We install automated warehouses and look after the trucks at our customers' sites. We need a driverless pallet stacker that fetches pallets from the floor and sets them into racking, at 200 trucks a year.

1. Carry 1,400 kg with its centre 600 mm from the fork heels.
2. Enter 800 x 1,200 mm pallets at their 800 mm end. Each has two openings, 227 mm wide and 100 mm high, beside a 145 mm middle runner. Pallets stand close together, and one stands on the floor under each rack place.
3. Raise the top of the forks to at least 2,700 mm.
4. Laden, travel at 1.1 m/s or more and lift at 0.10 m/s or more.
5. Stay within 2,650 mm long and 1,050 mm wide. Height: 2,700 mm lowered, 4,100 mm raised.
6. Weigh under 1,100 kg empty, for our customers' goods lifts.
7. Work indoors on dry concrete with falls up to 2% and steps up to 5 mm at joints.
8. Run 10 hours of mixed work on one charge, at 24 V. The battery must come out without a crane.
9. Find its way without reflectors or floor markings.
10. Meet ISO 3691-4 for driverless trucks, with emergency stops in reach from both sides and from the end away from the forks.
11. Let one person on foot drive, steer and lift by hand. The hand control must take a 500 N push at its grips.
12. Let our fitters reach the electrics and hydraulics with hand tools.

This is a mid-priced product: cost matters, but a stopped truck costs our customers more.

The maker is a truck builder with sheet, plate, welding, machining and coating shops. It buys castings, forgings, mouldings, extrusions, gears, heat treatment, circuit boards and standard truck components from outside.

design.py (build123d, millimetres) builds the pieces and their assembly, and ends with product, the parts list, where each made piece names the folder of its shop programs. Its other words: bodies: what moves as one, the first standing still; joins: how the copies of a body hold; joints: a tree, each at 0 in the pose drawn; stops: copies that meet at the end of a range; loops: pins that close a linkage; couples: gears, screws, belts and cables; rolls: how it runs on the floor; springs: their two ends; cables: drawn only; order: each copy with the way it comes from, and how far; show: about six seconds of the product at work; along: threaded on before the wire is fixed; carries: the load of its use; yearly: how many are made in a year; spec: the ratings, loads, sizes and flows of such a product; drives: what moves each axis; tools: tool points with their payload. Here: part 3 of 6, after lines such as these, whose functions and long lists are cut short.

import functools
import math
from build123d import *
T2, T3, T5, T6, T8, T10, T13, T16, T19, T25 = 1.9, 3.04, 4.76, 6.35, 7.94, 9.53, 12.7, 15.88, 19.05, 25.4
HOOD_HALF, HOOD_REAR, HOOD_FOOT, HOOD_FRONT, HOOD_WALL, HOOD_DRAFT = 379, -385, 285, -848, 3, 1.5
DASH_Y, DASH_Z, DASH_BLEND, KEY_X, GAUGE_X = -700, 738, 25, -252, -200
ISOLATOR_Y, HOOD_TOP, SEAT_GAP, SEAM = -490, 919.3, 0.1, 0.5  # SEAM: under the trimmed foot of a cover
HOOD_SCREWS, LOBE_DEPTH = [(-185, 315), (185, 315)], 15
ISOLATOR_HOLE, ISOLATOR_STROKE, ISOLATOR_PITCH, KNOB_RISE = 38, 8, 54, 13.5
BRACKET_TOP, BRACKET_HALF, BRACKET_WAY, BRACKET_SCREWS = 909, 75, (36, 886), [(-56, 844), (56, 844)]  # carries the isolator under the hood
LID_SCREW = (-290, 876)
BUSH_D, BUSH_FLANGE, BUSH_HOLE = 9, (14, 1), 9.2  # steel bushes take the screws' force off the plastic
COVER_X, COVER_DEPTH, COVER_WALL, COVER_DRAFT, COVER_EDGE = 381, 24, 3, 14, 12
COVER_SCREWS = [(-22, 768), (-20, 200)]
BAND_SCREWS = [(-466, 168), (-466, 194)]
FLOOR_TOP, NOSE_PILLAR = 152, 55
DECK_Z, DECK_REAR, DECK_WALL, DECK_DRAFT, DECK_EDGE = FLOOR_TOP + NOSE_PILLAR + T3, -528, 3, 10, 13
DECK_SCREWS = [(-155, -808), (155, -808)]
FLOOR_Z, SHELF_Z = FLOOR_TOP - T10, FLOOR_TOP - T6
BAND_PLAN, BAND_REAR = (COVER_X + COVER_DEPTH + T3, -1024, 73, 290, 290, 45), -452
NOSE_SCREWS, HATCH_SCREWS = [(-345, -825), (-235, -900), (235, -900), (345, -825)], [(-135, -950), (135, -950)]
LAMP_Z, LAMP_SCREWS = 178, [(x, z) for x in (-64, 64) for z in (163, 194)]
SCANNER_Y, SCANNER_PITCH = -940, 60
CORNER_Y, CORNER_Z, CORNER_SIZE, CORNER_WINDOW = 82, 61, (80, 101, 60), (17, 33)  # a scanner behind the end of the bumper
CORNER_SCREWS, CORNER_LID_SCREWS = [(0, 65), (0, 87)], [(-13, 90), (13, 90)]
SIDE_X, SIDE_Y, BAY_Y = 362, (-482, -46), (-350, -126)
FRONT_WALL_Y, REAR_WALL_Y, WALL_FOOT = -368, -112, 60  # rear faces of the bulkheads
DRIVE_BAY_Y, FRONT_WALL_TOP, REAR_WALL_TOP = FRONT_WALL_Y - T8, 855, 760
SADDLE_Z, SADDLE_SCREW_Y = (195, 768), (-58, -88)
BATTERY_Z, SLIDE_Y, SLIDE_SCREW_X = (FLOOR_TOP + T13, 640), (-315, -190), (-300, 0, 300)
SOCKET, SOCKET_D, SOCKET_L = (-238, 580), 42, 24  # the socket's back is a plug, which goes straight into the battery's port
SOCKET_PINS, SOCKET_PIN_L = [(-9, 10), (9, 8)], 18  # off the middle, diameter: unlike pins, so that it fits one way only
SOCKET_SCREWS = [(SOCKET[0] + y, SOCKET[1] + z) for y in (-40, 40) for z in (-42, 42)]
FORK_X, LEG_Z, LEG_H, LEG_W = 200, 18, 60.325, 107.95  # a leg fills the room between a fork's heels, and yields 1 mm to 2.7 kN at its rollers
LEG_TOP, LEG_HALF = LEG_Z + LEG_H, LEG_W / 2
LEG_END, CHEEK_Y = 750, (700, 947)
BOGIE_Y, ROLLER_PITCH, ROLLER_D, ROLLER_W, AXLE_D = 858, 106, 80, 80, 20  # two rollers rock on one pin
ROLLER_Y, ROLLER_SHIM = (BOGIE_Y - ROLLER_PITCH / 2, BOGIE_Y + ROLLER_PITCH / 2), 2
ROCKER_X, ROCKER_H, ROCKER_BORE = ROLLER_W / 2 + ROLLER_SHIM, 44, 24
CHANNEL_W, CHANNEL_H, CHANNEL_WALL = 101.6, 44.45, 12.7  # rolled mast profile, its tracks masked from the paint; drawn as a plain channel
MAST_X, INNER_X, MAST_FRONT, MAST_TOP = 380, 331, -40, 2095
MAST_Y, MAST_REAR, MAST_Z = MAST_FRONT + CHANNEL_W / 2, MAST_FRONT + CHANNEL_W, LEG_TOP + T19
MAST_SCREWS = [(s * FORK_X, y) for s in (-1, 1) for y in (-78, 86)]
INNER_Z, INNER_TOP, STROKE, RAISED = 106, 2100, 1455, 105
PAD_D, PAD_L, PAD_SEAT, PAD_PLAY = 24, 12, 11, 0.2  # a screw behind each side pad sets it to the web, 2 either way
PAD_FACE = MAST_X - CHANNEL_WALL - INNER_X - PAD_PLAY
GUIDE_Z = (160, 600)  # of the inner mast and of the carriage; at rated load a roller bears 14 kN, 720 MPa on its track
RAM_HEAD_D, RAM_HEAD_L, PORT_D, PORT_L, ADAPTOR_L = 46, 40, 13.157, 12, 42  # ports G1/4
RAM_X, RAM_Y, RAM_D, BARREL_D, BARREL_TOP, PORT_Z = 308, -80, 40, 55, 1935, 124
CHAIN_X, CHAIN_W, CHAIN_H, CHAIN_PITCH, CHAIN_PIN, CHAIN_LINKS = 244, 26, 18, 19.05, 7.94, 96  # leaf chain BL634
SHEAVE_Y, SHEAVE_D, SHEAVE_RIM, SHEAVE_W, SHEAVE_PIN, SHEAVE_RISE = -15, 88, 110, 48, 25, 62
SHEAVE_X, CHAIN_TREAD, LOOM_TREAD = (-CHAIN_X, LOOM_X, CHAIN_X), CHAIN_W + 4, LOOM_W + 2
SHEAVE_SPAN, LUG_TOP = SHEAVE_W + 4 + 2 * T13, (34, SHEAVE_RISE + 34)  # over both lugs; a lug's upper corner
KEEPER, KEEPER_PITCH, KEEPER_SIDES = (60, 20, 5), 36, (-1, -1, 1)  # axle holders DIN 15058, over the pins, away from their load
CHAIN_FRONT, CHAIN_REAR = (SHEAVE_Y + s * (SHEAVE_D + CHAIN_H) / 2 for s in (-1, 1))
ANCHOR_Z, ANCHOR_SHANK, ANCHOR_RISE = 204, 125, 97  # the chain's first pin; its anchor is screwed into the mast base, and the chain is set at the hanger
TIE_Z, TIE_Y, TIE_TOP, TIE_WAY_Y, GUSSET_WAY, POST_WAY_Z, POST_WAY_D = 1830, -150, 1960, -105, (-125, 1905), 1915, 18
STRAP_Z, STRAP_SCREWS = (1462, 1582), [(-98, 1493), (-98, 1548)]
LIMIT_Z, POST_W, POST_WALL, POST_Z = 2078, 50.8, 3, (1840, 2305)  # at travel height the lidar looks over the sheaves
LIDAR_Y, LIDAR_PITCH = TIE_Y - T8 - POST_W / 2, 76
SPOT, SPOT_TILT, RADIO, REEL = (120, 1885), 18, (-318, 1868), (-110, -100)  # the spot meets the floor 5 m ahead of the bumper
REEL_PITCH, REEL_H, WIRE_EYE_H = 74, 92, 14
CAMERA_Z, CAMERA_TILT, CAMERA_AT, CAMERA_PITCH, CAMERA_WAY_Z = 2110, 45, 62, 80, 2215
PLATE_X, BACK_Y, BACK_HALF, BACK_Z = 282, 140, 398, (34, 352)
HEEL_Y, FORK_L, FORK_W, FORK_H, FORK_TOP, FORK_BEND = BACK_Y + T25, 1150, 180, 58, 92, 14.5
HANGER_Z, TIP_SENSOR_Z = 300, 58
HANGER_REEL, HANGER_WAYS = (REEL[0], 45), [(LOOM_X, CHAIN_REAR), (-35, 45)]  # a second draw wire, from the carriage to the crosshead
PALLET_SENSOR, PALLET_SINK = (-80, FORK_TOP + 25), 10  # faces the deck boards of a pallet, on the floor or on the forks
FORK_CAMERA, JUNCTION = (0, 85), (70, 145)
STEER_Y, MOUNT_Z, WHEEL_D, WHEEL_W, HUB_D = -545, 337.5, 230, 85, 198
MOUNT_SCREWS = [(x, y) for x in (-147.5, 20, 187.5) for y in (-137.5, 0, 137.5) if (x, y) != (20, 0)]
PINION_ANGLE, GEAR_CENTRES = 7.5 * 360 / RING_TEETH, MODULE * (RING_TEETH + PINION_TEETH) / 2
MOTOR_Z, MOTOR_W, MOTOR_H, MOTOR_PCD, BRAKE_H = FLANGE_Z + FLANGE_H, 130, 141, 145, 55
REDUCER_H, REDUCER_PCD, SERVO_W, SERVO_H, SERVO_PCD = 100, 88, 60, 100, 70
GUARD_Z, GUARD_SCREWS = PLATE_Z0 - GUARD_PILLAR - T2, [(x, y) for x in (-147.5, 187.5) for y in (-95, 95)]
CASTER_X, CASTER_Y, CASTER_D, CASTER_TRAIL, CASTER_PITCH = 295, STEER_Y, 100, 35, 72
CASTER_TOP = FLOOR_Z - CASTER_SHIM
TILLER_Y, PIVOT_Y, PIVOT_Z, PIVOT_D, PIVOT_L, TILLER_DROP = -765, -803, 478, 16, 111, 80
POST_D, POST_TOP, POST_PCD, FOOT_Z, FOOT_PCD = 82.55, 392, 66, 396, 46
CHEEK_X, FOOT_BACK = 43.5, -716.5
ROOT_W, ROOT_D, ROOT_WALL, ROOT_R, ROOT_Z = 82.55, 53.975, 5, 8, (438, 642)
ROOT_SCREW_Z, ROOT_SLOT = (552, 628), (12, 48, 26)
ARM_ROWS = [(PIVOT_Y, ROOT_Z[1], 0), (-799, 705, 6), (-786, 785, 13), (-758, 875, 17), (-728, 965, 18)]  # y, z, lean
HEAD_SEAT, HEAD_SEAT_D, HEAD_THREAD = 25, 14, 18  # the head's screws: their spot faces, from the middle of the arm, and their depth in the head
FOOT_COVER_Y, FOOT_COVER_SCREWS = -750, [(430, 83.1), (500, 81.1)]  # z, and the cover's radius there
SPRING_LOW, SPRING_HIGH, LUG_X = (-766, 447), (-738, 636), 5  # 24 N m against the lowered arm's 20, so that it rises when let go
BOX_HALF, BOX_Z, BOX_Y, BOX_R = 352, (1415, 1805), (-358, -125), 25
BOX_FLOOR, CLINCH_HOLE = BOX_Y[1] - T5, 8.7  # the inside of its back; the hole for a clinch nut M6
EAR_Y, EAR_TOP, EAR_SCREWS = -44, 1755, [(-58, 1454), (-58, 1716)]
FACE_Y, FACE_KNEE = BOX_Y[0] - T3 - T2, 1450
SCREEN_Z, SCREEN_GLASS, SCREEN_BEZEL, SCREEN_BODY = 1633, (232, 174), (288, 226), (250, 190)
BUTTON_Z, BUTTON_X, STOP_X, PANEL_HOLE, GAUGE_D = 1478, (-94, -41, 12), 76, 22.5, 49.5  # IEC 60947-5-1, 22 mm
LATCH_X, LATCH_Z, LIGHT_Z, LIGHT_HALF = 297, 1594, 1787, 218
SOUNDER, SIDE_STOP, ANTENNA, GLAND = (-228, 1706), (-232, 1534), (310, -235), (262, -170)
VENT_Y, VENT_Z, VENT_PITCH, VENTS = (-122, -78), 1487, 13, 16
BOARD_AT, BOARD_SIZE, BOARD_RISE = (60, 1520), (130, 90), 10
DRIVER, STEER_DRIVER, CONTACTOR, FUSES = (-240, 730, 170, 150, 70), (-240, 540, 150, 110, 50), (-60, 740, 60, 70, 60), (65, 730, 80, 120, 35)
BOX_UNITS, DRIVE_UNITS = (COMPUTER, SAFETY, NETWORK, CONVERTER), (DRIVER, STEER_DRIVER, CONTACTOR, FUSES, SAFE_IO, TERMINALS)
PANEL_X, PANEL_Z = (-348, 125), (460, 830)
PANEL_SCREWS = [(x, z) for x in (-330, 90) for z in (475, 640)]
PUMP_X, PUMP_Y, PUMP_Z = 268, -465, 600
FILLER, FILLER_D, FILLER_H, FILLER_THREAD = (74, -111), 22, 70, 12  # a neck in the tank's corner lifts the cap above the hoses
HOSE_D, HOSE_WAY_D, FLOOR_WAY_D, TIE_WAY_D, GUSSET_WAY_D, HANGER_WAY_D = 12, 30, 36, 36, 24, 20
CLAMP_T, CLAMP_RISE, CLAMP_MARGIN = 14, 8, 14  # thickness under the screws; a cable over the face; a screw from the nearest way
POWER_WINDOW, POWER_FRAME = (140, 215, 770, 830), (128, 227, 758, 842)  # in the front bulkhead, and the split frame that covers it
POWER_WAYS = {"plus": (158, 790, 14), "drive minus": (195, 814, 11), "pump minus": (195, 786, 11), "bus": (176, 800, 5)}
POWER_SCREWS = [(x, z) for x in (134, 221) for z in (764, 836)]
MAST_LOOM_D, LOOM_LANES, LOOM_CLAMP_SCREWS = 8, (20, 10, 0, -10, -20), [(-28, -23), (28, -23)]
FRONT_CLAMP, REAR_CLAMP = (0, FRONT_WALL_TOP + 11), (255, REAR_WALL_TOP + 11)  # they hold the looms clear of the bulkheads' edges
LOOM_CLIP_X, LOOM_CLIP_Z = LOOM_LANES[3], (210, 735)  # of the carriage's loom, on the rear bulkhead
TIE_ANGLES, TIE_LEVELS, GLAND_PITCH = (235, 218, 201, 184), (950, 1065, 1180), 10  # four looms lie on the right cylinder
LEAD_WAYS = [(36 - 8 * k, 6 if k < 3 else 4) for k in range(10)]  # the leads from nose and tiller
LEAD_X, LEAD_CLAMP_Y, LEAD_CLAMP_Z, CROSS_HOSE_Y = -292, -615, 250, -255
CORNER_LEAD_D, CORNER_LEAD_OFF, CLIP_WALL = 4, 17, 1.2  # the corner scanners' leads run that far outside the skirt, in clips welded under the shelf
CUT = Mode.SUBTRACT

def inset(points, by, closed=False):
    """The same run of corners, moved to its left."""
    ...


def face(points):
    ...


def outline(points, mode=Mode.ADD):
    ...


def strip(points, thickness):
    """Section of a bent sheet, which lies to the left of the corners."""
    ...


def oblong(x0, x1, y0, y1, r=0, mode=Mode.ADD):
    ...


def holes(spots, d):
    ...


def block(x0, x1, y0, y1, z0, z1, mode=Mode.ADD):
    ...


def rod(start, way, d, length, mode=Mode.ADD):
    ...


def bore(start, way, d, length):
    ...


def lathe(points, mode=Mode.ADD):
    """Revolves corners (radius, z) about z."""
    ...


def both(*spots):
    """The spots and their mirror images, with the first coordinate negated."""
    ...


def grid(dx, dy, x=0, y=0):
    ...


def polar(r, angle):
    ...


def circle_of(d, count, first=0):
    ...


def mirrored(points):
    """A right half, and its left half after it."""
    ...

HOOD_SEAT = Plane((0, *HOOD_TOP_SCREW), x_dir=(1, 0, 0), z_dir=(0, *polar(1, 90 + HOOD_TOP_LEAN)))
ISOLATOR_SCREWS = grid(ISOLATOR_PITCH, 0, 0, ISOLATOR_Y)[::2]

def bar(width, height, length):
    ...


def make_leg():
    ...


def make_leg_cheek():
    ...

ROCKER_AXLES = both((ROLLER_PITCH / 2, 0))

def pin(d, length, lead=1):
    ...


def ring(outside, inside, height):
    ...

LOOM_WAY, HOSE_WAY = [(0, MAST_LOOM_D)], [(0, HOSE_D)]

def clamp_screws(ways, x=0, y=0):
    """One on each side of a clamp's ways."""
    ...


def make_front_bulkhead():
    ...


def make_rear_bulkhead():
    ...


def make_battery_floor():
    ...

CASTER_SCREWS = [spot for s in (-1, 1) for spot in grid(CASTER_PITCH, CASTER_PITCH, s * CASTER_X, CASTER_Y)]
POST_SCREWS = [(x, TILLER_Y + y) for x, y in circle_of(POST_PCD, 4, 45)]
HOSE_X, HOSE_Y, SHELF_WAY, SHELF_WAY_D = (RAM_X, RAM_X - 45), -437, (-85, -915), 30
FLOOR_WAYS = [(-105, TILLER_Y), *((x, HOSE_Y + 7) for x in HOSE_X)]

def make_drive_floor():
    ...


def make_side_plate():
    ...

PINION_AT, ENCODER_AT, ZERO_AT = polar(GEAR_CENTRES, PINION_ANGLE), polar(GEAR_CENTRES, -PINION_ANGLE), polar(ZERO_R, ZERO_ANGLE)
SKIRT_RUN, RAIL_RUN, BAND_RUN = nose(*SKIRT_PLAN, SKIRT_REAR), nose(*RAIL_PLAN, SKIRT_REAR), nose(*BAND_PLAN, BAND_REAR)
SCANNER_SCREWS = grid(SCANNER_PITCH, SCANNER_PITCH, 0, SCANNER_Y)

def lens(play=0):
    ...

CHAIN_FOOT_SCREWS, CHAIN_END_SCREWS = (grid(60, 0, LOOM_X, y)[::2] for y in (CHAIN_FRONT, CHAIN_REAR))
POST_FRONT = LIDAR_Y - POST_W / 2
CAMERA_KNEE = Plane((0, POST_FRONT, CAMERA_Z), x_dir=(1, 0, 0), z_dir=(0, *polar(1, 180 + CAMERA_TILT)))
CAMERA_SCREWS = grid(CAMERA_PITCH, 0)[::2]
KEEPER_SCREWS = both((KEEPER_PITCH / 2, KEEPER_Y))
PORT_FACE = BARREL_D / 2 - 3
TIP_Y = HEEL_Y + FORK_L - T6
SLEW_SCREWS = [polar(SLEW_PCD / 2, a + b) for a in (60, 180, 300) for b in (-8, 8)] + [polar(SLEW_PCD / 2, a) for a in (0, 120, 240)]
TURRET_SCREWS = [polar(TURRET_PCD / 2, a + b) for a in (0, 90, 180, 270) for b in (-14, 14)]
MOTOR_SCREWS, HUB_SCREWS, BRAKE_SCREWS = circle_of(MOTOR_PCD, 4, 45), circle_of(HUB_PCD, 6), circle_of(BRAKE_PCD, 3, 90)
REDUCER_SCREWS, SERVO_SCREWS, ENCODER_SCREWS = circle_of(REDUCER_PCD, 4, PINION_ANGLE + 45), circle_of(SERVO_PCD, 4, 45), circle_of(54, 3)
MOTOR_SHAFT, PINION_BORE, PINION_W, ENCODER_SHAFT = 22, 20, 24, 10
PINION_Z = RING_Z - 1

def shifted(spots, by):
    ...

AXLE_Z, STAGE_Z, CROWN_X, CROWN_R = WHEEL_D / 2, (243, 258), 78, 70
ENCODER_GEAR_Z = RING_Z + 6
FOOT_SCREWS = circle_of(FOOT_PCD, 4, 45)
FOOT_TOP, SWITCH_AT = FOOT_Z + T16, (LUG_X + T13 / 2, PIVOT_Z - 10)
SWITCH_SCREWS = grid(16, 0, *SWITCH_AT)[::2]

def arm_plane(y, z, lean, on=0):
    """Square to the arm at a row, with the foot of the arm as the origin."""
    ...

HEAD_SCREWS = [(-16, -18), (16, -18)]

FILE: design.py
def eye(z, way):
    rod((-4, 0, z), (1, 0, 0), 14, 8)
    rod((0, 0, z + way * 5), (0, 0, way), 6, 9)
    bore((-4, 0, z), (1, 0, 0), 8.05, 8)


def make_spring_tube():
    """Hangs from its eye at the origin."""
    with BuildPart() as p:
        eye(0, -1)
        rod((0, 0, -13), (0, 0, -1), 19, 100)
        bore((0, 0, -16), (0, 0, -1), 8.06, 100)
    return p.part


def make_spring_rod():
    with BuildPart() as p:
        eye(0, 1)
        rod((0, 0, 8), (0, 0, 1), 8, 104)
    return p.part


def make_shoulder_screw():
    """ISO 7379 8 x M6; its shoulder stands on z = 0."""
    with BuildPart() as p:
        lathe([(0, -11), (3, -11), (3, 0), (3.99, 0), (3.99, 10), (6.5, 10), (6.5, 15.5), (0, 15.5)])
        socket(4, 15.5, 3.3)
    return p.part


# ---------------------------------------------------------------- control box
BOX_RUN = [(0.1, BOX_Z[0]), (BOX_HALF, BOX_Z[0], BOX_R), (BOX_HALF, BOX_Z[1], BOX_R), (-BOX_HALF, BOX_Z[1], BOX_R), (-BOX_HALF, BOX_Z[0], BOX_R), (-0.1, BOX_Z[0])]
BOX_CHIN = BOX_Y[0] + 22
FACE_RUN = [(FACE_Y, BOX_Z[1] - 7), (FACE_Y, FACE_KNEE, 2 * T2 + 2), (BOX_CHIN - 4, BOX_Z[0] + 1)]
SCREEN_SCREWS = grid(SCREEN_BEZEL[0] - 18, SCREEN_BEZEL[1] - 18, 0, SCREEN_Z)
LIGHT_SCREWS = [(-180, LIGHT_Z), (180, LIGHT_Z)]
BOARD_SCREWS = grid(BOARD_SIZE[0] - 10, BOARD_SIZE[1] - 10)
BOX_WAYS, BOX_WAY_D, LIGHT_WAY = [(20, 1778), (195, 1778)], 26, (150, LIGHT_Z)


def feet(unit):
    x, z, width, height, _ = unit
    return grid(width + 14, height - 20, x, z)


def make_box_shell():
    """Its axis z is the truck's -y."""
    low, high = BOX_Z[0] + BOX_R + 2, BOX_Z[1] - BOX_R - 2
    with BuildPart() as p:
        extrude(Pos(0, 0, -EAR_Y) * strip(BOX_RUN, T2), EAR_Y - BOX_Y[0])
        side = Plane((0, 0, 0), x_dir=(0, 0, -1), z_dir=(1, 0, 0))
        with BuildSketch(side):  # the ears stop short of the bends
            outline([(BOX_Y[1], 1900), (BOX_Y[1], high), (BOX_Y[1] + 22, EAR_TOP, 25), (0, EAR_TOP), (0, 1900)])
            outline([(BOX_Y[1], 1300), (0, 1300), (0, low), (BOX_Y[1], low)])
            outline([(-400, 1300), (BOX_CHIN, 1300), (BOX_CHIN, low), (BOX_Y[0], low + 22), (-400, low + 22)])
            with Locations(*[(sum(VENT_Y) / 2, VENT_Z + k * VENT_PITCH) for k in range(VENTS)]):
                SlotOverall(VENT_Y[1] - VENT_Y[0], 5)
            for spots, d in ((EAR_SCREWS, 6.6), ([SOUNDER, SIDE_STOP], PANEL_HOLE)):
                with Locations(*spots):
                    Circle(d / 2)
        extrude(amount=400, both=True, mode=CUT)
        for (x, y), d in ((ANTENNA, 8.5), (GLAND, 32.5)):
            bore((x, BOX_Z[0] - 1, -y), (0, 1, 0), d, 5)
    return p.part


def make_box_back():
    with BuildPart() as p:
        with BuildSketch():
            oblong(-BOX_HALF + T2, BOX_HALF - T2, BOX_Z[0] + T2, BOX_Z[1] - T2, BOX_R - T2)
            holes([spot for unit in BOX_UNITS for spot in feet(unit)], 4)
            holes(shifted(BOARD_SCREWS, BOARD_AT), 3)
            holes(BOX_WAYS, BOX_WAY_D)
            with Locations(*[(s * 312, VENT_Z + k * VENT_PITCH) for s in (-1, 1) for k in range(VENTS)]):
                SlotOverall(44, 5, mode=CUT)
        extrude(amount=T5)
    return p.part


def make_box_frame():
    low, top = BOX_Z[0] + BOX_R + 24, BOX_Z[1]
    with BuildPart() as p:
        with BuildSketch():
            outline([(BOX_HALF - 18, low), (BOX_HALF, low), (BOX_HALF, top, BOX_R), (-BOX_HALF, top, BOX_R), (-BOX_HALF, low), (18 - BOX_HALF, low),
                     (18 - BOX_HALF, top - 42, 10), (BOX_HALF - 18, top - 42, 10)])
            with Locations(*both((LATCH_X + 17, LATCH_Z))):
                SlotOverall(64, 30)
            holes(both((LATCH_X, LATCH_Z)), CLINCH_HOLE)
            holes(LIGHT_SCREWS, 4.5)
            holes([LIGHT_WAY], 8)
        extrude(amount=T3)
    return p.part


def make_box_face():
    """Its section lies in the truck's y and z; its axis z is the truck's x."""
    half, top = BOX_HALF - 7, BOX_Z[1] - 7
    with BuildPart() as p:
        extrude(strip(FACE_RUN, T2), half, both=True)
        with BuildSketch(Plane((-400, 0, 0), x_dir=(0, 0, -1), z_dir=(1, 0, 0))):
            oblong(-400, 400, FACE_KNEE + 12, 1900)
            outline(mirrored([(half, FACE_KNEE), (half, top, BOX_R - 7), (LIGHT_HALF + 36, top, 6), (LIGHT_HALF + 8, LIGHT_Z - 14, 8)]), CUT)
            oblong(-SCREEN_BODY[0] / 2 - 1, SCREEN_BODY[0] / 2 + 1, SCREEN_Z - SCREEN_BODY[1] / 2 - 1, SCREEN_Z + SCREEN_BODY[1] / 2 + 1, 3)
            for spots, d in ((SCREEN_SCREWS, 4.5), (both((LATCH_X, LATCH_Z)), 6.6), ([(-x, BUTTON_Z) for x in (*BUTTON_X, STOP_X)], PANEL_HOLE)):
                with Locations(*spots):
                    Circle(d / 2)
        extrude(amount=60, mode=CUT)
    return p.part


def make_interface_board():
    with BuildPart() as p:
        with BuildSketch():
            RectangleRounded(*BOARD_SIZE, 3)
            holes(BOARD_SCREWS, 3.2)
        extrude(amount=1.6)
    return p.part


def make_drive_panel():
    with BuildPart() as p:
        with BuildSketch():
            oblong(*PANEL_X, *PANEL_Z, 10)
            holes(PANEL_SCREWS, 6.6)
            holes([spot for unit in DRIVE_UNITS for spot in feet(unit)], 5)
        extrude(amount=T10)
    return p.part


# ---------------------------------------------------------------- bought units; each stands on z = 0
def flanged(unit, hole, fins=0, studs=0):
    """A case on two mounting ears, with a row of keyed sockets above and below."""
    _, _, width, height, depth = unit
    with BuildPart() as p:
        with BuildSketch():
            RectangleRounded(width + 28, height, 3)
            holes(feet((0, 0, *unit[2:])), hole)
        extrude(amount=4)
        with BuildSketch():
            RectangleRounded(width, height, 5)
        extrude(amount=depth)
        for k in range(fins):
            x = (k + 0.5) * (width - 20) / fins - width / 2 + 10
            block(x - 3, x + 3, -height / 2, height / 2, depth - 10, depth, CUT)
        for k in range(studs):
            rod(((k - (studs - 1) / 2) * STUD_PITCH, 0, depth), (0, 0, 1), 14, 12)
        block(-width / 3, width / 3, -height / 2 - 8, height / 2 + 8, 14, 32)
    return p.part


STUD_PITCH, FEED_Z = 30, 40


def make_fuse_holder():
    """One stud feeds three fuses, each with a stud of its own."""
    with BuildPart() as p:
        add(flanged(FUSES, 5.5, studs=3))
        rod((0, FEED_Z, FUSES[4]), (0, 0, 1), 14, 12)
    return p.part

def make_battery():
    half, (low, high) = SIDE_X + T8, BATTERY_Z
    with BuildPart() as p:
        with BuildSketch(Plane.XY.offset(low)):
            oblong(-half, half, BAY_Y[0] + 3, BAY_Y[1] - 3, 6)
        extrude(amount=high - low)
        with BuildSketch(Plane.XY.offset(high)):
            oblong(-half + 12, half - 12, BAY_Y[0] + 15, BAY_Y[1] - 15, 6)
        extrude(amount=6)
        block(128, 226, -268, -206, high, high + 36)  # socket for a 320 A plug, DIN 43589
        bore((-half, *SOCKET), (1, 0, 0), SOCKET_D + 1, SOCKET_L - T3 + 0.5)  # charging port; its floating contacts are wired inside to the cells
        for z, d in SOCKET_PINS:
            bore((-half, SOCKET[0], SOCKET[1] + z), (1, 0, 0), d, SOCKET_L + SOCKET_PIN_L)
        for s in (-1, 1):
            for y, z in SOCKET_SCREWS:
                bore((s * half, y, z), (-s, 0, 0), 6, 16)
    return p.part


def make_charge_socket():
    with BuildPart() as p:
        with BuildSketch():
            RectangleRounded(98, 104, 6)
            holes(grid(80, 84), 6.6)
        extrude(amount=3)
        with BuildSketch():
            RectangleRounded(56, 70, 8)
        extrude(amount=16)
        rod((-46, -22, 11), (1, 0, 0), 14, 92)
        block(-14, 14, -66, -20, 3, 20)
        for x in (-20, 20):
            block(x - 5, x + 5, 10, 46, 3, 24)
        rod((-30, 38, 18), (1, 0, 0), 8, 60)
        stem(SOCKET_L, SOCKET_D)
        for z, d in SOCKET_PINS:
            add(Pos(0, z, -SOCKET_L - SOCKET_PIN_L) * pin(d, SOCKET_PIN_L + 2))
    return p.part


def make_pump_block():
    with BuildPart() as p:
        block(-62, 62, -62, DRIVE_BAY_Y - PUMP_Y, -35, 35)
        rod((-62, -25, 0), (-1, 0, 0), 36, 42)  # lowering valve's coil
        rod((-44, -62, -16), (0, -1, 0), 22, 24)  # relief valve
        rod((-44, -62, 18), (0, -1, 0), 20, 20)  # knob that lowers the load by hand
        for x in HOSE_X:
            bore((x - PUMP_X, -62, 0), (0, 1, 0), PORT_D, PORT_L + 2)
        for x, _ in grid(80, 0)[::2]:
            bore((x, DRIVE_BAY_Y - PUMP_Y, 0), (0, -1, 0), 10, 20)
    return p.part


def make_pump_motor():
    with BuildPart() as p:
        lathe([(0, 0), (57, 0), (57, 175, 10), (30, 182), (0, 182)])
        rod((-40, -52, 60), (0, 0, 1), 44, 75)  # start solenoid
    return p.part


def make_oil_tank():
    """Holds 5 litres with the rams down and bled; they take 3.7, which leaves 50 over the floor."""
    plan, deep, wall = [(-68, -125, 14), (88, -125, 14), (88, 60, 14), (-68, 60, 14)], 200, 3
    with BuildPart() as p:
        with BuildSketch():
            outline(plan)
        extrude(amount=-deep)
        with BuildSketch(Plane.XY.offset(-wall)):
            outline(inset(plan, wall, True))
        extrude(amount=2 * wall - deep, mode=CUT)
        bore((0, 0, 0), (0, 0, -1), 110, wall)
        rod((*FILLER, 0), (0, 0, 1), FILLER_D, FILLER_H)
        bore((*FILLER, -wall), (0, 0, 1), FILLER_D - 2 * wall, FILLER_H + wall)
    return p.part


def make_filler_cap():
    """Seats on the neck's rim at z = 0, and breathes through its top."""
    r = FILLER_D / 2
    with BuildPart() as p:
        lathe([(r, -FILLER_THREAD), (r + 5, -FILLER_THREAD), (r + 5, 10, 3), (1, 10), (1, 0), (r, 0)])
    return p.part


def stem(length=30, d=22):
    rod((0, 0, 0), (0, 0, -1), d, length)


def make_button():
    with BuildPart() as p:
        lathe([(0, 0), (14.5, 0), (14.5, 4, 1.5), (11.5, 4), (11.5, 6, 1.5), (0, 6)])
        stem()
    return p.part


def mushroom(z):
    lathe([(0, z), (13, z), (13, z + 16), (20, z + 18), (20, z + 30, 7), (0, z + 32)])


def make_stop_button():
    with BuildPart() as p:
        mushroom(0)
        stem(42)
    return p.part


def make_stop_collar():
    return ring(44, PANEL_HOLE, 3)


def make_sounder():
    with BuildPart() as p:
        lathe([(0, 0), (36, 0), (36, 14), (33, 16), (32, 38, 9), (0, 41)])
        stem()
    return p.part


def make_isolator_body():
    """Hangs from its bracket at z = 0, with a stud on each side."""
    with BuildPart() as p:
        block(-34, 34, -30, 30, -63, 0)
        for s in (-1, 1):
            rod((s * 34, s * 16, -36), (s, 0, 0), 16, 12)
            bore((s * ISOLATOR_PITCH / 2, 0, 0), (0, 0, -1), 6, 14)
        bore((0, 0, 0), (0, 0, -1), 12.06, 24)
        bore((0, 0, -24), (0, 0, -1), 18.2, 6 + ISOLATOR_STROKE)
    return p.part


def make_isolator_plunger():
    """Pulled up, on; pushed down, off. A detent inside the switch holds it at either end."""
    with BuildPart() as p:
        lathe([(0, -30), (9, -30), (9, -24), (6, -24), (6, KNOB_RISE), (4, KNOB_RISE), (4, KNOB_RISE + 14, 0.5), (0, KNOB_RISE + 14)])
    return p.part


def make_isolator_knob():
    """Unscrews by hand, so that the hood lifts off."""
    with BuildPart() as p:
        lathe([(4, 0), (17, 0), (19, 20), (26, 24), (26, 42, 6), (0, 44), (0, 17), (4, 17)])
    return p.part


def make_key_switch():
    """With its key, and the second key that hangs from it on a ring."""
    with BuildPart() as p:
        lathe([(0, 0), (14, 0), (13, 7, 2), (0, 7)])
        with BuildSketch(Plane.YZ):
            oblong(-12, 12, 6, 30, 7)
            oblong(-40, -22, 14, 34, 7)
            outline([(-38, 21), (-38, 27), (-56, 27), (-60, 24), (-56, 21)])
        extrude(amount=1.5, both=True)
        with Locations((0, -16, 24)):
            Torus(10, 1)
        stem()
    return p.part


def make_gauge():
    with BuildPart() as p:
        lathe([(0, 0), (29, 0), (28, 7, 2), (23, 7), (22, 3), (0, 3)])
        stem(40, GAUGE_D)
    return p.part


def make_screen():
    with BuildPart() as p:
        with BuildSketch():
            RectangleRounded(*SCREEN_BEZEL, 6)
        extrude(amount=8)
        with BuildSketch():
            Rectangle(*SCREEN_BODY)
        extrude(amount=-42)
        with BuildSketch(Plane.XY.offset(6)):
            Rectangle(*(side + 2 for side in SCREEN_GLASS))
        extrude(amount=2, mode=CUT)
        for x, z in SCREEN_SCREWS:
            bore((x, z - SCREEN_Z, 0), (0, 0, 1), 4, 7)
    return p.part


def make_screen_glass():
    return bar(*SCREEN_GLASS, 1.5)


def make_light_bar():
    with BuildPart() as p:
        with BuildSketch():
            SlotOverall(2 * LIGHT_HALF, 20)
        extrude(amount=10)
        fillet(p.edges().group_by(Axis.Z)[-1], 4)
        for x, _ in LIGHT_SCREWS:
            bore((x, 0, 0), (0, 0, 1), 4, 7)
    return p.part


def make_latch():
    with BuildPart() as p:
        with BuildSketch():
            oblong(-14, 14, -16, 96, 5)
        extrude(amount=5)
        block(-8, 8, 14, 88, 2, 5, CUT)
        block(-6.5, 6.5, 16, 76, 2, 5)
        bore((0, 0, 0), (0, 0, 1), 6.6, 5)
        bore((0, 0, 2), (0, 0, 1), 14, 3)
    return p.part


def make_antenna():
    with BuildPart() as p:
        lathe([(0, 0), (9, 0), (9, 22, 3), (6.5, 26), (6, 62), (3.5, 70), (3, 128, 2), (0, 128)])
        stem(12, 8)
    return p.part


GLAND_WAYS = grid(GLAND_PITCH, GLAND_PITCH)


def make_gland():
    with BuildPart() as p:
        with BuildSketch():
            RegularPolygon(18, 6, major_radius=False)
        extrude(amount=7)
        lathe([(0, 7), (16, 7), (16, 28, 6), (0, 28)])
        stem(12, 32)
        for x, y in GLAND_WAYS:
            bore((x, y, -12), (0, 0, 1), MAST_LOOM_D, 40)
    return p.part


def sensor(d, length):
    """A threaded barrel, which looks along +z from its face at z = 0."""
    with BuildPart() as p:
        stem(length, d)
        rod((0, 0, -length), (0, 0, -1), 10, 10)
    return p.part


def rear_mounted(width, height, depth, eyes, pitch=40):
    """Held by two M5 screws from behind."""
    with BuildPart() as p:
        with BuildSketch():
            oblong(-width / 2, width / 2, -height / 2 + 8, height / 2 + 8, 8)
        extrude(amount=depth)
        for x, d in eyes:
            rod((x, 8, depth), (0, 0, 1), d, 4)
            bore((x, 8, depth + 1), (0, 0, 1), d - 6, 3)
        for x, _ in grid(pitch, 0)[::2]:
            bore((x, 0, 0), (0, 0, 1), 5, 14)
    return p.part


def make_blue_spot():
    """The lamp, tilted down in the yoke that it is sold with."""
    lamp = Plane((0, 8, 46)).rotated((SPOT_TILT, 0, 0))
    with BuildPart() as p:
        with BuildSketch(lamp):
            RectangleRounded(96, 80, 8)
        extrude(amount=23, both=True)
        for x in (-22, 22):
            rod(lamp.from_local_coords((x, 0, 23)), lamp.z_dir, 36, 4)
            bore(lamp.from_local_coords((x, 0, 24)), lamp.z_dir, 30, 3)
        block(-52, 52, -12, 28, 0, 10)
        for x in (-52, 48):
            block(x, x + 4, -6, 22, 0, 58)
        rod((-57, 8, 46), (1, 0, 0), 13, 114)
        for x, _ in grid(40, 0)[::2]:
            bore((x, 0, 0), (0, 0, 1), 5, 10)
    return p.part


def make_nose_lamp():
    with BuildPart() as p:
        with BuildSketch():
            oblong(-72, 72, FLOOR_TOP + 3, DECK_Z - 6, 4)
            holes(LAMP_SCREWS, 4)
        extrude(amount=-14)
        extrude(face(lens()), T3 + 1.5)
    return p.part


def make_scanner():
    """Hangs from z = 0."""
    with BuildPart() as p:
        with BuildSketch():
            RectangleRounded(102, 102, 14)
        extrude(amount=-48)
        lathe([(0, -48), (48, -48), (56, -92), (0, -92)])
        for x, y in grid(SCANNER_PITCH, SCANNER_PITCH):
            bore((x, y, 0), (0, 0, -1), 5, 12)
    return p.part


def make_scanner_cap():
    with BuildPart() as p:
        lathe([(0, 0), (60, 0), (60, -18, 7), (0, -18)])
    return p.part


def corner_course(low, high, sunk, mode=Mode.ADD):
    length, _, depth = CORNER_SIZE
    section = inset([(-length / 2, 0, 5), (length / 2, 0, 5), (length / 2, depth, 5), (-length / 2, depth, 5)], sunk, True)
    extrude(Plane.XZ.offset(-low) * face(section), high - low, dir=(0, 1, 0), mode=mode)


def make_corner_scanner():
    """Its back lies on z = 0 and its foot on y = 0; the window runs round it, just over the foot."""
    low, high = CORNER_WINDOW
    with BuildPart() as p:
        for course in ((0, low, 0), (low, high, 3), (high, CORNER_SIZE[1], 0)):
            corner_course(*course)
        for x, y in CORNER_SCREWS:
            bore((x, y, 0), (0, 0, 1), 5, 12)
        for x, y in CORNER_LID_SCREWS:
            bore((x, y, CORNER_SIZE[2]), (0, 0, -1), 8, 3)
            rod((x, y, CORNER_SIZE[2] - 3), (0, 0, 1), 5.5, 2.5)
    return p.part


def make_corner_window():
    with BuildPart() as p:
        corner_course(*CORNER_WINDOW, 1)
        corner_course(*CORNER_WINDOW, 3, CUT)
    return p.part


def make_lidar():
    with BuildPart() as p:
        with BuildSketch():
            RectangleRounded(102, 102, 12)
        extrude(amount=44)
        lathe([(0, 44), (46, 44), (40, 88), (46, 88), (46, 98, 4), (0, 98)])
        for x, y in grid(LIDAR_PITCH, LIDAR_PITCH):
            bore((x, y, 0), (0, 0, 1), 6, 14)
    return p.part


def make_height_encoder():
    with BuildPart() as p:
        with BuildSketch():
            RectangleRounded(90, 50, 4)
            holes(grid(REEL_PITCH, 0)[::2], 6.6)
        extrude(amount=5)
        block(-26, 26, -25, 25, 0, 78)
        rod((0, 0, 0), (0, 0, 1), 12, REEL_H)
    return p.part


def make_wire_eye():
    with BuildPart() as p:
        rod((0, 0, 0), (0, 0, 1), 12, WIRE_EYE_H)
        stem(14, 6)
    return p.part


def make_junction_box():
    with BuildPart() as p:
        with BuildSketch():
            RectangleRounded(98, 44, 4)
            holes(grid(84, 0)[::2], 5.5)
        extrude(amount=4)
        block(-35, 35, -22, 22, 0, 30)
    return p.part


def make_fork_camera():
    with BuildPart() as p:
        add(make_junction_box())
        rod((0, 0, 0), (0, 0, -1), 34, T25 - 4)
    return p.part


def make_tiller_sensor():
    with BuildPart() as p:
        lathe([(20, 0), (42, 0), (42, 5), (25, 5), (25, 34, 3), (0, 34), (0, 16.5), (20, 16.5)])
        for x, y in circle_of(POST_PCD, 4, 45):
            bore((x, y, 0), (0, 0, 1), 9, 5)
    return p.part


def make_tiller_switch():
    with BuildPart() as p:
        with BuildSketch():
            RectangleRounded(26, 30, 2)
            holes(grid(16, 0)[::2], 3.4)
        extrude(amount=10)
        block(-8, 8, 5, 15, 10, 28)
    return p.part


# ---------------------------------------------------------------- cable clamps; each is sold in two halves with rubber inserts, and drawn shut
def entry_frame(extent, ways, screws):
    """Lies on z = 0, and grips the cables that pass through it."""
    with BuildPart() as p:
        with BuildSketch():
            oblong(*extent, 5)
            for x, y, d in ways:
                holes([(x, y)], d)
            holes(screws, 5.5)
        extrude(amount=CLAMP_T)
    return p.part


def make_power_frame():
    return entry_frame(POWER_FRAME, POWER_WAYS.values(), POWER_SCREWS)


def make_loom_clamp():
    return entry_frame((-36, 36, -31, 10), [(x, 0, MAST_LOOM_D) for x in LOOM_LANES], LOOM_CLAMP_SCREWS)


def saddle_clamp(ways, rise=CLAMP_RISE, hole=5.5):
    """Stands on z = 0, and grips the cables that run along y."""
    (edge, d), screws = ways[0], clamp_screws(ways)
    half = edge + CLAMP_MARGIN
    with BuildPart() as p:
        block(-half - 6, half + 6, -8, 8, 0, CLAMP_T)
        block(5 - half, half - 5, -8, 8, 0, rise + d / 2 + 3)
        for x, d in ways:
            bore((x, -8, rise), (0, 1, 0), d, 16)
        for x, y in screws:
            bore((x, y, 0), (0, 0, 1), hole, CLAMP_T)
    return p.part


CLIP_RISE = CORNER_LEAD_D / 2 + CLIP_WALL


def make_lead_clip():
    """Its foot is welded to z = 0, and its finger is bent round the lead, which runs along y."""
    with BuildPart() as p:
        with BuildSketch(Plane.XZ):
            oblong(-CLIP_RISE, CLIP_RISE, 0, 2 * CLIP_RISE, CLIP_RISE - 0.2)
            oblong(0, 13, 0, CLIP_WALL)
            holes([(0, CLIP_RISE)], CORNER_LEAD_D)
        extrude(amount=5, both=True)
    return p.part


TIED_LOOMS = [polar((BARREL_D + MAST_LOOM_D) / 2, angle) for angle in TIE_ANGLES]


def make_cable_tie():
    """Drawn tight round the cylinder, whose axis is z, and the looms that lie on it."""
    first, last = TIE_ANGLES[0], TIE_ANGLES[-1]
    r, over = BARREL_D / 2, BARREL_D / 2 + MAST_LOOM_D
    leave = math.degrees(math.acos((r - MAST_LOOM_D / 2) / (r + MAST_LOOM_D / 2)))
    with BuildPart() as p:
        with BuildSketch():
            for grow, mode in ((CLIP_WALL, Mode.ADD), (0, CUT)):
                marks = [polar(r + grow, angle) for angle in (first + leave, (first + last) / 2 + 180, last - leave)]
                crest = [polar(over + grow, angle) for angle in (last, (first + last) / 2, first)]
                ends = [shifted([polar(MAST_LOOM_D / 2 + grow, angle + s * turn) for turn in (leave, leave / 2)], spot)
                        for angle, spot, s in ((last, TIED_LOOMS[-1], -1), (first, TIED_LOOMS[0], 1))]
                with BuildLine(mode=Mode.PRIVATE) as band:
                    for arc in (marks, (*ends[0], crest[0]), crest, (*ends[1], crest[2])):
                        ThreePointArc(*arc)
                    Line(marks[2], ends[0][0])
                    Line(marks[0], ends[1][0])
                add(Face(band.wire()), mode=mode)
        extrude(amount=4.8)
        block(-4, 4, r, r + 6, -1.5, 6.3)
    return p.part


# ---------------------------------------------------------------- standard parts
def socket(flats, top, depth):
    extrude(Pos(0, 0, top) * face(circle_of(flats / math.cos(math.radians(30)), 6)), -depth, mode=CUT)


def shank(d, length):
    tip = min(0.1 * d, 0.6)
    return [(0, -length), (d / 2 - tip, -length), (d / 2, tip - length), (d / 2, 0)]


def cap_screw(d, length):
    head, key = {3: (5.5, 2.5), 4: (7, 3), 5: (8.5, 4), 6: (10, 5), 8: (13, 6), 10: (16, 8), 12: (18, 10), 16: (24, 14)}[d]
    with BuildPart() as p:
        lathe([*shank(d, length), (head / 2, 0), (head / 2, 0.9 * d), (head / 2 - 0.1 * d, d), (0, d)])
        socket(key, d, 0.55 * d)
    return p.part


def button_screw(d, length):
    head, key = {4: (7.6, 2.5), 6: (10.5, 4), 8: (14, 5)}[d]
    with BuildPart() as p:
        lathe([*shank(d, length), (head / 2, 0), (head / 2, 0.3 * d, 0.2 * d), (0.35 * d + 0.3, 0.55 * d), (0, 0.55 * d)])
        socket(key, 0.55 * d, 0.35 * d)
    return p.part


def countersunk_screw(d, length):
    with BuildPart() as p:
        lathe([*shank(d, length)[:-1], (d / 2, -0.62 * d), (1.12 * d, 0), (0, 0)])
        socket(2 * d / 3, 0, 0.44 * d)
    return p.part


def bush(length):
    """Its flange stands on z = 0."""
    (across_flange, rim), r = BUSH_FLANGE, BUSH_D / 2
    with BuildPart() as p:
        lathe([(3.3, -length), (r - 0.3, -length), (r, 0.3 - length), (r, 0), (across_flange / 2, 0), (across_flange / 2, rim), (3.3, rim)])
    return p.part


def grommet(hole, wall):
    r, lip = hole / 2, min(1, wall / 4)
    with BuildPart() as p:
        lathe([(q, z + wall / 2, *edge) for z, q, *edge in mirrored([(wall / 2 + 2, r - 2, 1), (wall / 2 + 2, r + lip, 1), (wall / 2, r + lip), (wall / 2, r)])][::-1])
    return p.part


def set_screw(d, length):
    with BuildPart() as p:
        lathe([*shank(d, length), (0, 0)])
        socket(d / 2, 0, 0.58 * d)
    return p.part


def nut(d, flats, height):
    with BuildPart() as p:
        with BuildSketch():
            RegularPolygon(flats / 2, 6, major_radius=False)
            Circle(d / 2, mode=CUT)
        extrude(amount=height)
    return p.part


def lock_nut():
    """ISO 7040 M16."""
    with BuildPart() as p:
        add(nut(16, 24, 14.8))
        lathe([(8, 14.8), (11.3, 14.8), (9.6, 19.6), (8, 19.6)])
    return p.part


def clinch_nut():
    with BuildPart() as p:
        lathe([(3, -0.9), (CLINCH_HOLE / 2, -0.9), (CLINCH_HOLE / 2, 0), (5.5, 0), (5.5, 4), (3, 4)])
    return p.part


def pillar(d, flats, length, stud):
    """A hexagon spacer with a stud below and a tapped hole above."""
    with BuildPart() as p:
        with BuildSketch():
            RegularPolygon(flats / 2, 6, major_radius=False)
        extrude(amount=length)
        stem(stud, d)
        bore((0, 0, length), (0, 0, -1), d, min(3 * d, length - 2))
    return p.part


def race(outside, inside, width, edge):
    """A bearing's ring, with the edges of its seats broken."""
    with BuildPart() as p:
        lathe([(r, z + width / 2) for z, r in mirrored([(width / 2 - edge, inside / 2), (width / 2, inside / 2 + edge), (width / 2, outside / 2 - edge),
            (width / 2 - edge, outside / 2)])])
    return p.part


def bearing_inner(d, outside, width):
    return race(d + 0.32 * (outside - d), d, width, 0.6)


def bearing_outer(d, outside, width):
    return race(outside, d + 0.32 * (outside - d) + 0.1, width, 0.6)


# ---------------------------------------------------------------- places
X, Y, Z = Vector(1, 0, 0), Vector(0, 1, 0), Vector(0, 0, 1)
SIDES = (-1, 1)


def flat(z):
    return Pos(0, 0, z)


def along(x):
    """For a plate drawn in y and z, which is thick toward +x."""
    return Plane.YZ.offset(x).location


def across(y):
    """For a plate drawn in x and z, which is thick toward -y."""
    return Plane.XZ.offset(-y).location


def pair(x, thickness):
    """A left and a right plate, with their inner faces at x."""
    return [along(-x - thickness), along(x)]


def seat(x, y, z, way):
    """Stands a part on a face that looks that way."""
    return Plane((x, y, z), x_dir=X if way.Z else Z.cross(way), z_dir=way).location


def on(place, spots, z=0):
    return [place * Pos(x, y, z) for x, y in spots]


def under(place, spots, z=0):
    return [spot * Rot(180, 0, 0) for spot in on(place, spots, z)]


def sides(x, spots):
    return [seat(s * x, y, z, X * s) for s in SIDES for y, z in spots]


INNER, CARRIAGE, DRIVE = flat(RAISED), flat(2 * RAISED), Pos(0, STEER_Y, 0)
HEAD_TOP = INNER_TOP + T19
SHEAVES = [INNER * seat(x, SHEAVE_Y, HEAD_TOP + SHEAVE_RISE, X) for x in SHEAVE_X]
SHEAVE_LUGS = [INNER * along(x + dx) * Pos(SHEAVE_Y, HEAD_TOP) for x in SHEAVE_X for dx in (-SHEAVE_W / 2 - 2 - T13, SHEAVE_W / 2 + 2)]
KEEPERS = [INNER * seat(x + s * SHEAVE_SPAN / 2, SHEAVE_Y, HEAD_TOP + SHEAVE_RISE, X * s) for x, s in zip(SHEAVE_X, KEEPER_SIDES)]
STUBS = [INNER * p for p in sides(INNER_X, [(MAST_Y, z) for z in GUIDE_Z])] + [CARRIAGE * p for p in sides(PLATE_X, [(MAST_Y, z) for z in GUIDE_Z])]
ROLLERS = [seat(s * FORK_X, y, ROLLER_D / 2, X) for s in SIDES for y in ROLLER_Y]
BOGIES = [seat(s * FORK_X, BOGIE_Y, ROLLER_D / 2, X) for s in SIDES]
ROCKERS = [p * flat(z) for p in BOGIES for z in (-ROCKER_X - T10, ROCKER_X)]
CHEEK_XS = [s * FORK_X + dx for s in SIDES for dx in (-LEG_HALF - T13, LEG_HALF)]
BOGIE_PINS = [seat(s * (FORK_X + LEG_HALF + T13), BOGIE_Y, ROLLER_D / 2, X * -s) for s in SIDES]
CASTERS = [Pos(s * CASTER_X, CASTER_Y, CASTER_TOP) for s in SIDES]
ANCHORS = [Pos(s * CHAIN_X, CHAIN_FRONT, ANCHOR_Z) for s in SIDES] + [CARRIAGE * Pos(s * CHAIN_X, CHAIN_REAR, HANGER_Z + ANCHOR_RISE) for s in SIDES]
REELS = [Pos(*REEL, TIE_Z + T13), CARRIAGE * Pos(*HANGER_REEL, HANGER_Z + T19)]
WIRE_EYES = [INNER * seat(*spot, INNER_TOP, -Z) for spot in (REEL, HANGER_REEL)]
AXLE = seat(0, STEER_Y, AXLE_Z, X)
REDUCER, ENCODER = (DRIVE * Pos(*spot, MOUNT_Z) for spot in (PINION_AT, ENCODER_AT))
PINION = DRIVE * Pos(*PINION_AT, PINION_Z) * Rot(0, 0, PINION_ANGLE)
ENCODER_GEAR = DRIVE * Pos(*ENCODER_AT, ENCODER_GEAR_Z) * Rot(0, 0, -PINION_ANGLE)
MOTOR, BRAKE = DRIVE * flat(MOTOR_Z), DRIVE * flat(MOTOR_Z + MOTOR_H)
POST, ARM = Pos(0, TILLER_Y, FLOOR_TOP), Pos(0, PIVOT_Y, ROOT_Z[1])
HEAD = ARM * arm_plane(*ARM_ROWS[-1]).location
SPRING_TILT = Rot(-math.degrees(math.atan2(SPRING_HIGH[0] - SPRING_LOW[0], SPRING_HIGH[1] - SPRING_LOW[1])), 0, 0)
FACE, BOX_BACK, PANEL, TIE_FACE = across(FACE_Y), across(BOX_FLOOR), across(DRIVE_BAY_Y - T10), across(TIE_Y - T8)
DASH, PUMP = across(DASH_Y - SEAT_GAP - T2), Pos(PUMP_X, PUMP_Y, PUMP_Z)
ISOLATOR_AT, CAMERA = Pos(0, ISOLATOR_Y, BRACKET_TOP - T5), CAMERA_KNEE.location * Pos(0, CAMERA_AT, T3)
PORTS = [seat(s * RAM_X, RAM_Y - PORT_FACE, PORT_Z, -Y) for s in SIDES] + [seat(x, PUMP_Y - 62, PUMP_Z, -Y) for x in HOSE_X]
CORNERS = sides(MAST_X + T13 + T5, [(CORNER_Y, CORNER_Z)])
STOPS = [FACE * Pos(STOP_X, BUTTON_Z), *sides(BOX_HALF, [SIDE_STOP])]
BUTTONS, SOUNDERS = on(FACE, [(x, BUTTON_Z) for x in BUTTON_X]), sides(BOX_HALF, [SOUNDER])
SENSORS = [seat(MAST_X - CHANNEL_WALL + 0.3, MAST_Y, LIMIT_Z, -X), CARRIAGE * seat(PALLET_SENSOR[0], HEEL_Y - PALLET_SINK, PALLET_SENSOR[1], Y)]
TIP_SENSORS = [CARRIAGE * seat(s * FORK_X, TIP_Y + T6 - 0.5, TIP_SENSOR_Z, Y) for s in SIDES]
DOOR_X, DASH_GRIP = SIDE_X + T8 + T3, T2 + HOOD_WALL + 2 * SEAT_GAP
DECK_PILLAR = HOOD_FOOT - DECK_WALL - FLOOR_TOP
FOOT_BUSH, LID_BUSH = 3.5, 7
FOOT_SEATS = [seat(0, FOOT_COVER_Y + r + 0.25, z, Y) for z, r in FOOT_COVER_SCREWS]
FOOT_PILLARS = [p.position.Y - FOOT_BUSH - FOOT_BACK - T6 for p in FOOT_SEATS]
COVER_SEATS, DECK_SEATS, HOOD_SEATS = sides(COVER_X + COVER_DEPTH, COVER_SCREWS), on(flat(HOOD_FOOT), DECK_SCREWS), on(across(HOOD_FRONT), HOOD_SCREWS)
TOP_SEATS, LID_SEATS = [HOOD_SEAT.location], sides(SIDE_X + T8 + LID_BUSH, [LID_SCREW])
POWER_SEAT = across(FRONT_WALL_Y + CLAMP_T)
LOOM_CLAMPS = [seat(FRONT_CLAMP[0], FRONT_WALL_Y, FRONT_CLAMP[1], Y), across(REAR_WALL_Y - T8) * Pos(*REAR_CLAMP)]
LOOM_CLIPS = [seat(LOOM_CLIP_X, REAR_WALL_Y, z, Y) for z in LOOM_CLIP_Z]
LEAD_CLAMPS = [Pos(LEAD_X, LEAD_CLAMP_Y, FLOOR_TOP), across(DRIVE_BAY_Y) * Pos(LEAD_X, LEAD_CLAMP_Z)]
HOSE_CLIP = seat(0, CROSS_HOSE_Y, FLOOR_Z, -Z) * Rot(0, 0, 90)
CORNER_RUN = [Vector(x, y, SHELF_Z) for x, y, *_ in inset(SKIRT_RUN, -CORNER_LEAD_OFF)]
CLIP_SHARES = [(0.04, 0.35, 0.65, 0.96), (0.25, 0.75), (0.07, 0.58, 0.93), (0.25, 0.75), (0.04, 0.35, 0.65, 0.96)]  # along each side of the run
LEAD_CLIPS = [Plane(a + (b - a) * share, x_dir=(b - a).cross(Z), z_dir=-Z).location
              for a, b, shares in zip(CORNER_RUN, CORNER_RUN[1:], CLIP_SHARES) for share in shares]


def on_bushes(seats):
    return [p * flat(BUSH_FLANGE[1]) for p in seats]


GROMMETS = {  # hole, wall, places
    "Shelf": (SHELF_WAY_D, T6, [Pos(*SHELF_WAY, SHELF_Z)]),
    "Floor": (FLOOR_WAY_D, T10, on(flat(FLOOR_Z), FLOOR_WAYS)),
    "Hose": (HOSE_WAY_D, T8, on(across(FRONT_WALL_Y), [(x, PORT_Z) for x in HOSE_X])),
    "Tie": (TIE_WAY_D, T13, on(flat(TIE_Z), [(x, TIE_WAY_Y) for x, _ in BOX_WAYS])),
    "Gusset": (GUSSET_WAY_D, T8, on(along(MAST_X - T8), [GUSSET_WAY])),
    "Post": (POST_WAY_D, T8 + POST_WALL, on(across(TIE_Y), [(0, POST_WAY_Z)])),
    "Camera": (POST_WAY_D, POST_WALL, on(across(POST_FRONT + POST_WALL), [(0, CAMERA_WAY_Z)])),
    "Hanger": (HANGER_WAY_D, T19, on(CARRIAGE, HANGER_WAYS, HANGER_Z)),
    "Box": (BOX_WAY_D, T5, on(across(BOX_Y[1]), BOX_WAYS)),
}
# Screws of the drive unit, mast, cylinders, keepers, casters and tiller, and all set screws, go in with medium thread-locking compound.
FIXINGS = {  # what they hold: size, places
    "saddles": ("Screw M12x25", sides(SIDE_X + T8, [(y, z) for z in SADDLE_Z for y in SADDLE_SCREW_Y])),
    "drive unit": ("Screw M12x25", on(DRIVE, MOUNT_SCREWS, MOUNT_Z + T13)),
    "mast": ("Screw M16x45", on(flat(MAST_Z), MAST_SCREWS)),
    "barrels": ("Screw M12x35", under(flat(LEG_TOP), both((RAM_X, RAM_Y)))),
    "rams": ("Screw M12x35", on(INNER, both((RAM_X, RAM_Y)), HEAD_TOP)),
    "casters": ("Screw M8x20", under(flat(CASTER_TOP - 8), CASTER_SCREWS)),
    "keepers": ("Screw M8x16", [screw for p in KEEPERS for screw in on(p, KEEPER_SCREWS, KEEPER[2])]),
    "hub": ("Screw M10x25", under(AXLE, HUB_SCREWS, -WHEEL_W / 2)),
    "pump": ("Screw M10x25", under(across(FRONT_WALL_Y), grid(80, 0, PUMP_X, PUMP_Z)[::2])),
    "slewing ring": ("Screw M8x30", on(DRIVE, SLEW_SCREWS, MOUNT_Z)),
    "traction motor": ("Screw M8x30", on(MOTOR, MOTOR_SCREWS, 12)),
    "tiller post": ("Screw M8x30", under(flat(FLOOR_Z - 5), POST_SCREWS)),
    "foot": ("Screw M8x30", on(Pos(0, TILLER_Y), FOOT_SCREWS, FOOT_TOP)),
    "turret": ("Screw M8x75", on(MOTOR, TURRET_SCREWS)),

    "reducer": ("Screw M6x25", on(REDUCER, REDUCER_SCREWS, 10)),
    "slides": ("Countersunk screw M6x20", on(flat(BATTERY_Z[0] - 1), [(x, y) for y in SLIDE_Y for x in SLIDE_SCREW_X])),
    "panel": ("Screw M6x16", on(PANEL, PANEL_SCREWS)),
    "lidar": ("Screw M6x16", under(Pos(0, LIDAR_Y), grid(LIDAR_PITCH, LIDAR_PITCH), POST_Z[1])),
    "height encoder": ("Screw M6x16", on(REELS[0], grid(REEL_PITCH, 0)[::2], 5)),
    "carriage encoder": ("Screw M6x16", on(REELS[1], grid(REEL_PITCH, 0)[::2], 5)),
    "energy chain": ("Screw M6x16", on(flat(MAST_Z + 5), CHAIN_FOOT_SCREWS)),
    "energy chain end": ("Screw M6x16", on(CARRIAGE, CHAIN_END_SCREWS, HANGER_Z + T19 + 5)),
    "pinion": ("Screw M6x16", under(PINION, [(0, 0)], -2)),
    "isolator bracket": ("Screw M6x12", on(across(DRIVE_BAY_Y - T5), BRACKET_SCREWS)),
    "brake": ("Screw M6x65", on(BRAKE, BRAKE_SCREWS, BRAKE_H)),
    "power frame": ("Screw M5x20", under(POWER_SEAT, POWER_SCREWS)),
    "loom clamps": ("Screw M5x20", [screw for p in LOOM_CLAMPS for screw in on(p, LOOM_CLAMP_SCREWS, CLAMP_T)]),
    "loom clips": ("Screw M5x20", [screw for p in LOOM_CLIPS for screw in on(p, clamp_screws(LOOM_WAY), CLAMP_T)]),
    "lead clamps": ("Screw M5x20", [screw for p in LEAD_CLAMPS for screw in on(p, clamp_screws(LEAD_WAYS), CLAMP_T)]),
    "hose clip": ("Screw M5x20", under(HOSE_CLIP, clamp_screws(HOSE_WAY), -T10)),
    "steering motor": ("Screw M5x16", on(REDUCER, SERVO_SCREWS, REDUCER_H + 7)),
    "mast units": ("Screw M5x16", under(across(TIE_Y), [spot for at in (SPOT, RADIO) for spot in grid(40, 0, *at)[::2]])),
    "carriage units": ("Screw M5x16", on(CARRIAGE * across(BACK_Y - 4), grid(84, 0, *FORK_CAMERA)[::2] + grid(84, 0, *JUNCTION)[::2])),
    "scanner": ("Screw M5x16", on(flat(FLOOR_TOP), SCANNER_SCREWS)),
    "corner scanners": ("Screw M5x12", [screw for p in CORNERS for screw in under(p, CORNER_SCREWS, -T5)]),
    "camera": ("Screw M5x12", under(CAMERA, CAMERA_SCREWS, -T3)),
    "drive electrics": ("Screw M5x12", on(PANEL, [spot for unit in DRIVE_UNITS for spot in feet(unit)], 4)),
    "motor encoder": ("Screw M4x12", on(BRAKE, [(-24, 0), (24, 0)], BRAKE_H + 4)),
    "steering encoder": ("Screw M4x12", on(ENCODER, ENCODER_SCREWS, 4)),
    "box units": ("Screw M4x8", on(BOX_BACK, [spot for unit in BOX_UNITS for spot in feet(unit)], 4)),
    "screen": ("Screw M4x8", under(FACE, SCREEN_SCREWS, -T2)),
    "light bar": ("Screw M4x8", under(across(BOX_Y[0]), LIGHT_SCREWS)),
    "tiller switch": ("Screw M3x16", on(across(FOOT_BACK - 10), SWITCH_SCREWS)),
    "board": ("Screw M3x6", on(BOX_BACK, shifted(BOARD_SCREWS, BOARD_AT), BOARD_RISE + 1.6)),
    "buffers": ("Button screw M8x30", sides(MAST_X + T13, STRAP_SCREWS)),
    "arm": ("Button screw M8x16", [seat(0, PIVOT_Y + ROOT_D / 2, z, Y) for z in ROOT_SCREW_Z]),
    "band": ("Button screw M6x45", sides(BAND_PLAN[0], BAND_SCREWS)),
    "side covers": ("Button screw M6x35", on_bushes(COVER_SEATS)),
    "head": ("Button screw M6x25", [HEAD * seat(x, HEAD_SEAT, z, Y) for x, z in HEAD_SCREWS]),
    "hood": ("Button screw M6x16", on_bushes(HOOD_SEATS + TOP_SEATS)),
    "isolator": ("Button screw M6x16", on(flat(BRACKET_TOP), ISOLATOR_SCREWS)),
    "lid": ("Button screw M6x16", on_bushes(LID_SEATS)),
    "doors": ("Button screw M6x16", [seat(s * (DOOR_X + 3 * (s < 0)), y, z, X * s) for s in SIDES for y, z in SOCKET_SCREWS]),
    "nose": ("Button screw M6x16", on(flat(DECK_Z), NOSE_SCREWS) + on(flat(DECK_Z + T2), HATCH_SCREWS)),
    "deck": ("Button screw M6x16", on_bushes(DECK_SEATS)),
    "foot cover": ("Button screw M6x16", on_bushes(FOOT_SEATS)),
    "latches": ("Button screw M6x12", on(FACE, both((LATCH_X, LATCH_Z)), 2)),
    "guard": ("Button screw M6x12", under(DRIVE, GUARD_SCREWS, GUARD_Z)),
    "box": ("Button screw M6x10", sides(BOX_HALF, EAR_SCREWS)),
    "nose lamp": ("Button screw M4x12", on(across(BAND_PLAN[1]), LAMP_SCREWS)),
    "side pads": ("Set screw M12x25", [p * flat(PAD_FACE - PAD_L - 25) * Rot(180, 0, 0) for p in STUBS]),
    "axles": ("Set screw M5x10", [p * seat(x, AXLE_D / 2 + 10, T10 / 2, Y) for p in ROCKERS for x, _ in ROCKER_AXLES]),
    "encoder gear": ("Set screw M4x8", [ENCODER_GEAR * seat(ENCODER_SHAFT / 2 - 1 + 8, 0, -6, X)]),
    "side bushes": ("Cover bush", COVER_SEATS),
    "deck bushes": ("Cover bush", DECK_SEATS),
    "hood bushes": ("Cover bush", HOOD_SEATS),
    "mast sensor nut": ("Sensor nut", [SENSORS[0] * flat(0.3 - CHANNEL_WALL - 4)]),
    "carriage sensor nuts": ("Sensor nut", [SENSORS[1] * flat(PALLET_SINK - T25 - 4), *(p * flat(0.5 - T6 - 4) for p in TIP_SENSORS)]),
    "face nuts": ("Panel nut", [p * flat(-T2 - 4) for p in BUTTONS + STOPS[:1]]),
    "side nuts": ("Panel nut", [p * flat(-T2 - 4) for p in STOPS[1:] + SOUNDERS]),
    "key nut": ("Panel nut", [DASH * Pos(KEY_X, DASH_Z, -DASH_GRIP - 4)]),
    "base anchor nuts": ("Nut M16", [p * flat(MAST_Z - ANCHOR_Z) for p in ANCHORS[:2]]),
    "upper anchor nuts": ("Nut M16", [p * flat(T19 - ANCHOR_RISE) for p in ANCHORS[2:]]),
    "lower anchor nuts": ("Nut M16", [p * flat(-ANCHOR_RISE - 14.8) for p in ANCHORS[2:]]),
}


def places(size):
    return [place for kind, group in FIXINGS.values() if kind == size for place in group]


def fixing(name):
    """The copies of a group of fixings."""
    size, group = FIXINGS[name]
    before = list(FIXINGS)[:list(FIXINGS).index(name)]
    first = sum(len(FIXINGS[k][1]) for k in before if FIXINGS[k][0] == size)
    return [f"{size}-{first + k + 1}" for k in range(len(group))]


def put(spots, piece):
    return [spot * piece for spot in spots]


def grommets(name):
    hole, wall, spots = GROMMETS[name]
    return put(spots, grommet(hole, wall))


if __name__ == "__main__":
    assembly = Compound(children=[
        *put([across(LEG_END) * Pos(s * FORK_X, LEG_Z + LEG_H / 2) for s in SIDES], make_leg()),  # Leg
        *put(map(along, CHEEK_XS), make_leg_cheek()),  # Leg cheek
        across(FRONT_WALL_Y) * make_front_bulkhead(),  # Front bulkhead-1
        across(REAR_WALL_Y) * make_rear_bulkhead(),  # Rear bulkhead-1
        flat(FLOOR_Z) * make_battery_floor(),  # Battery floor-1
        flat(FLOOR_Z) * make_drive_floor(),  # Drive floor-1
        *put(pair(SIDE_X, T8), make_side_plate()),  # Side plate
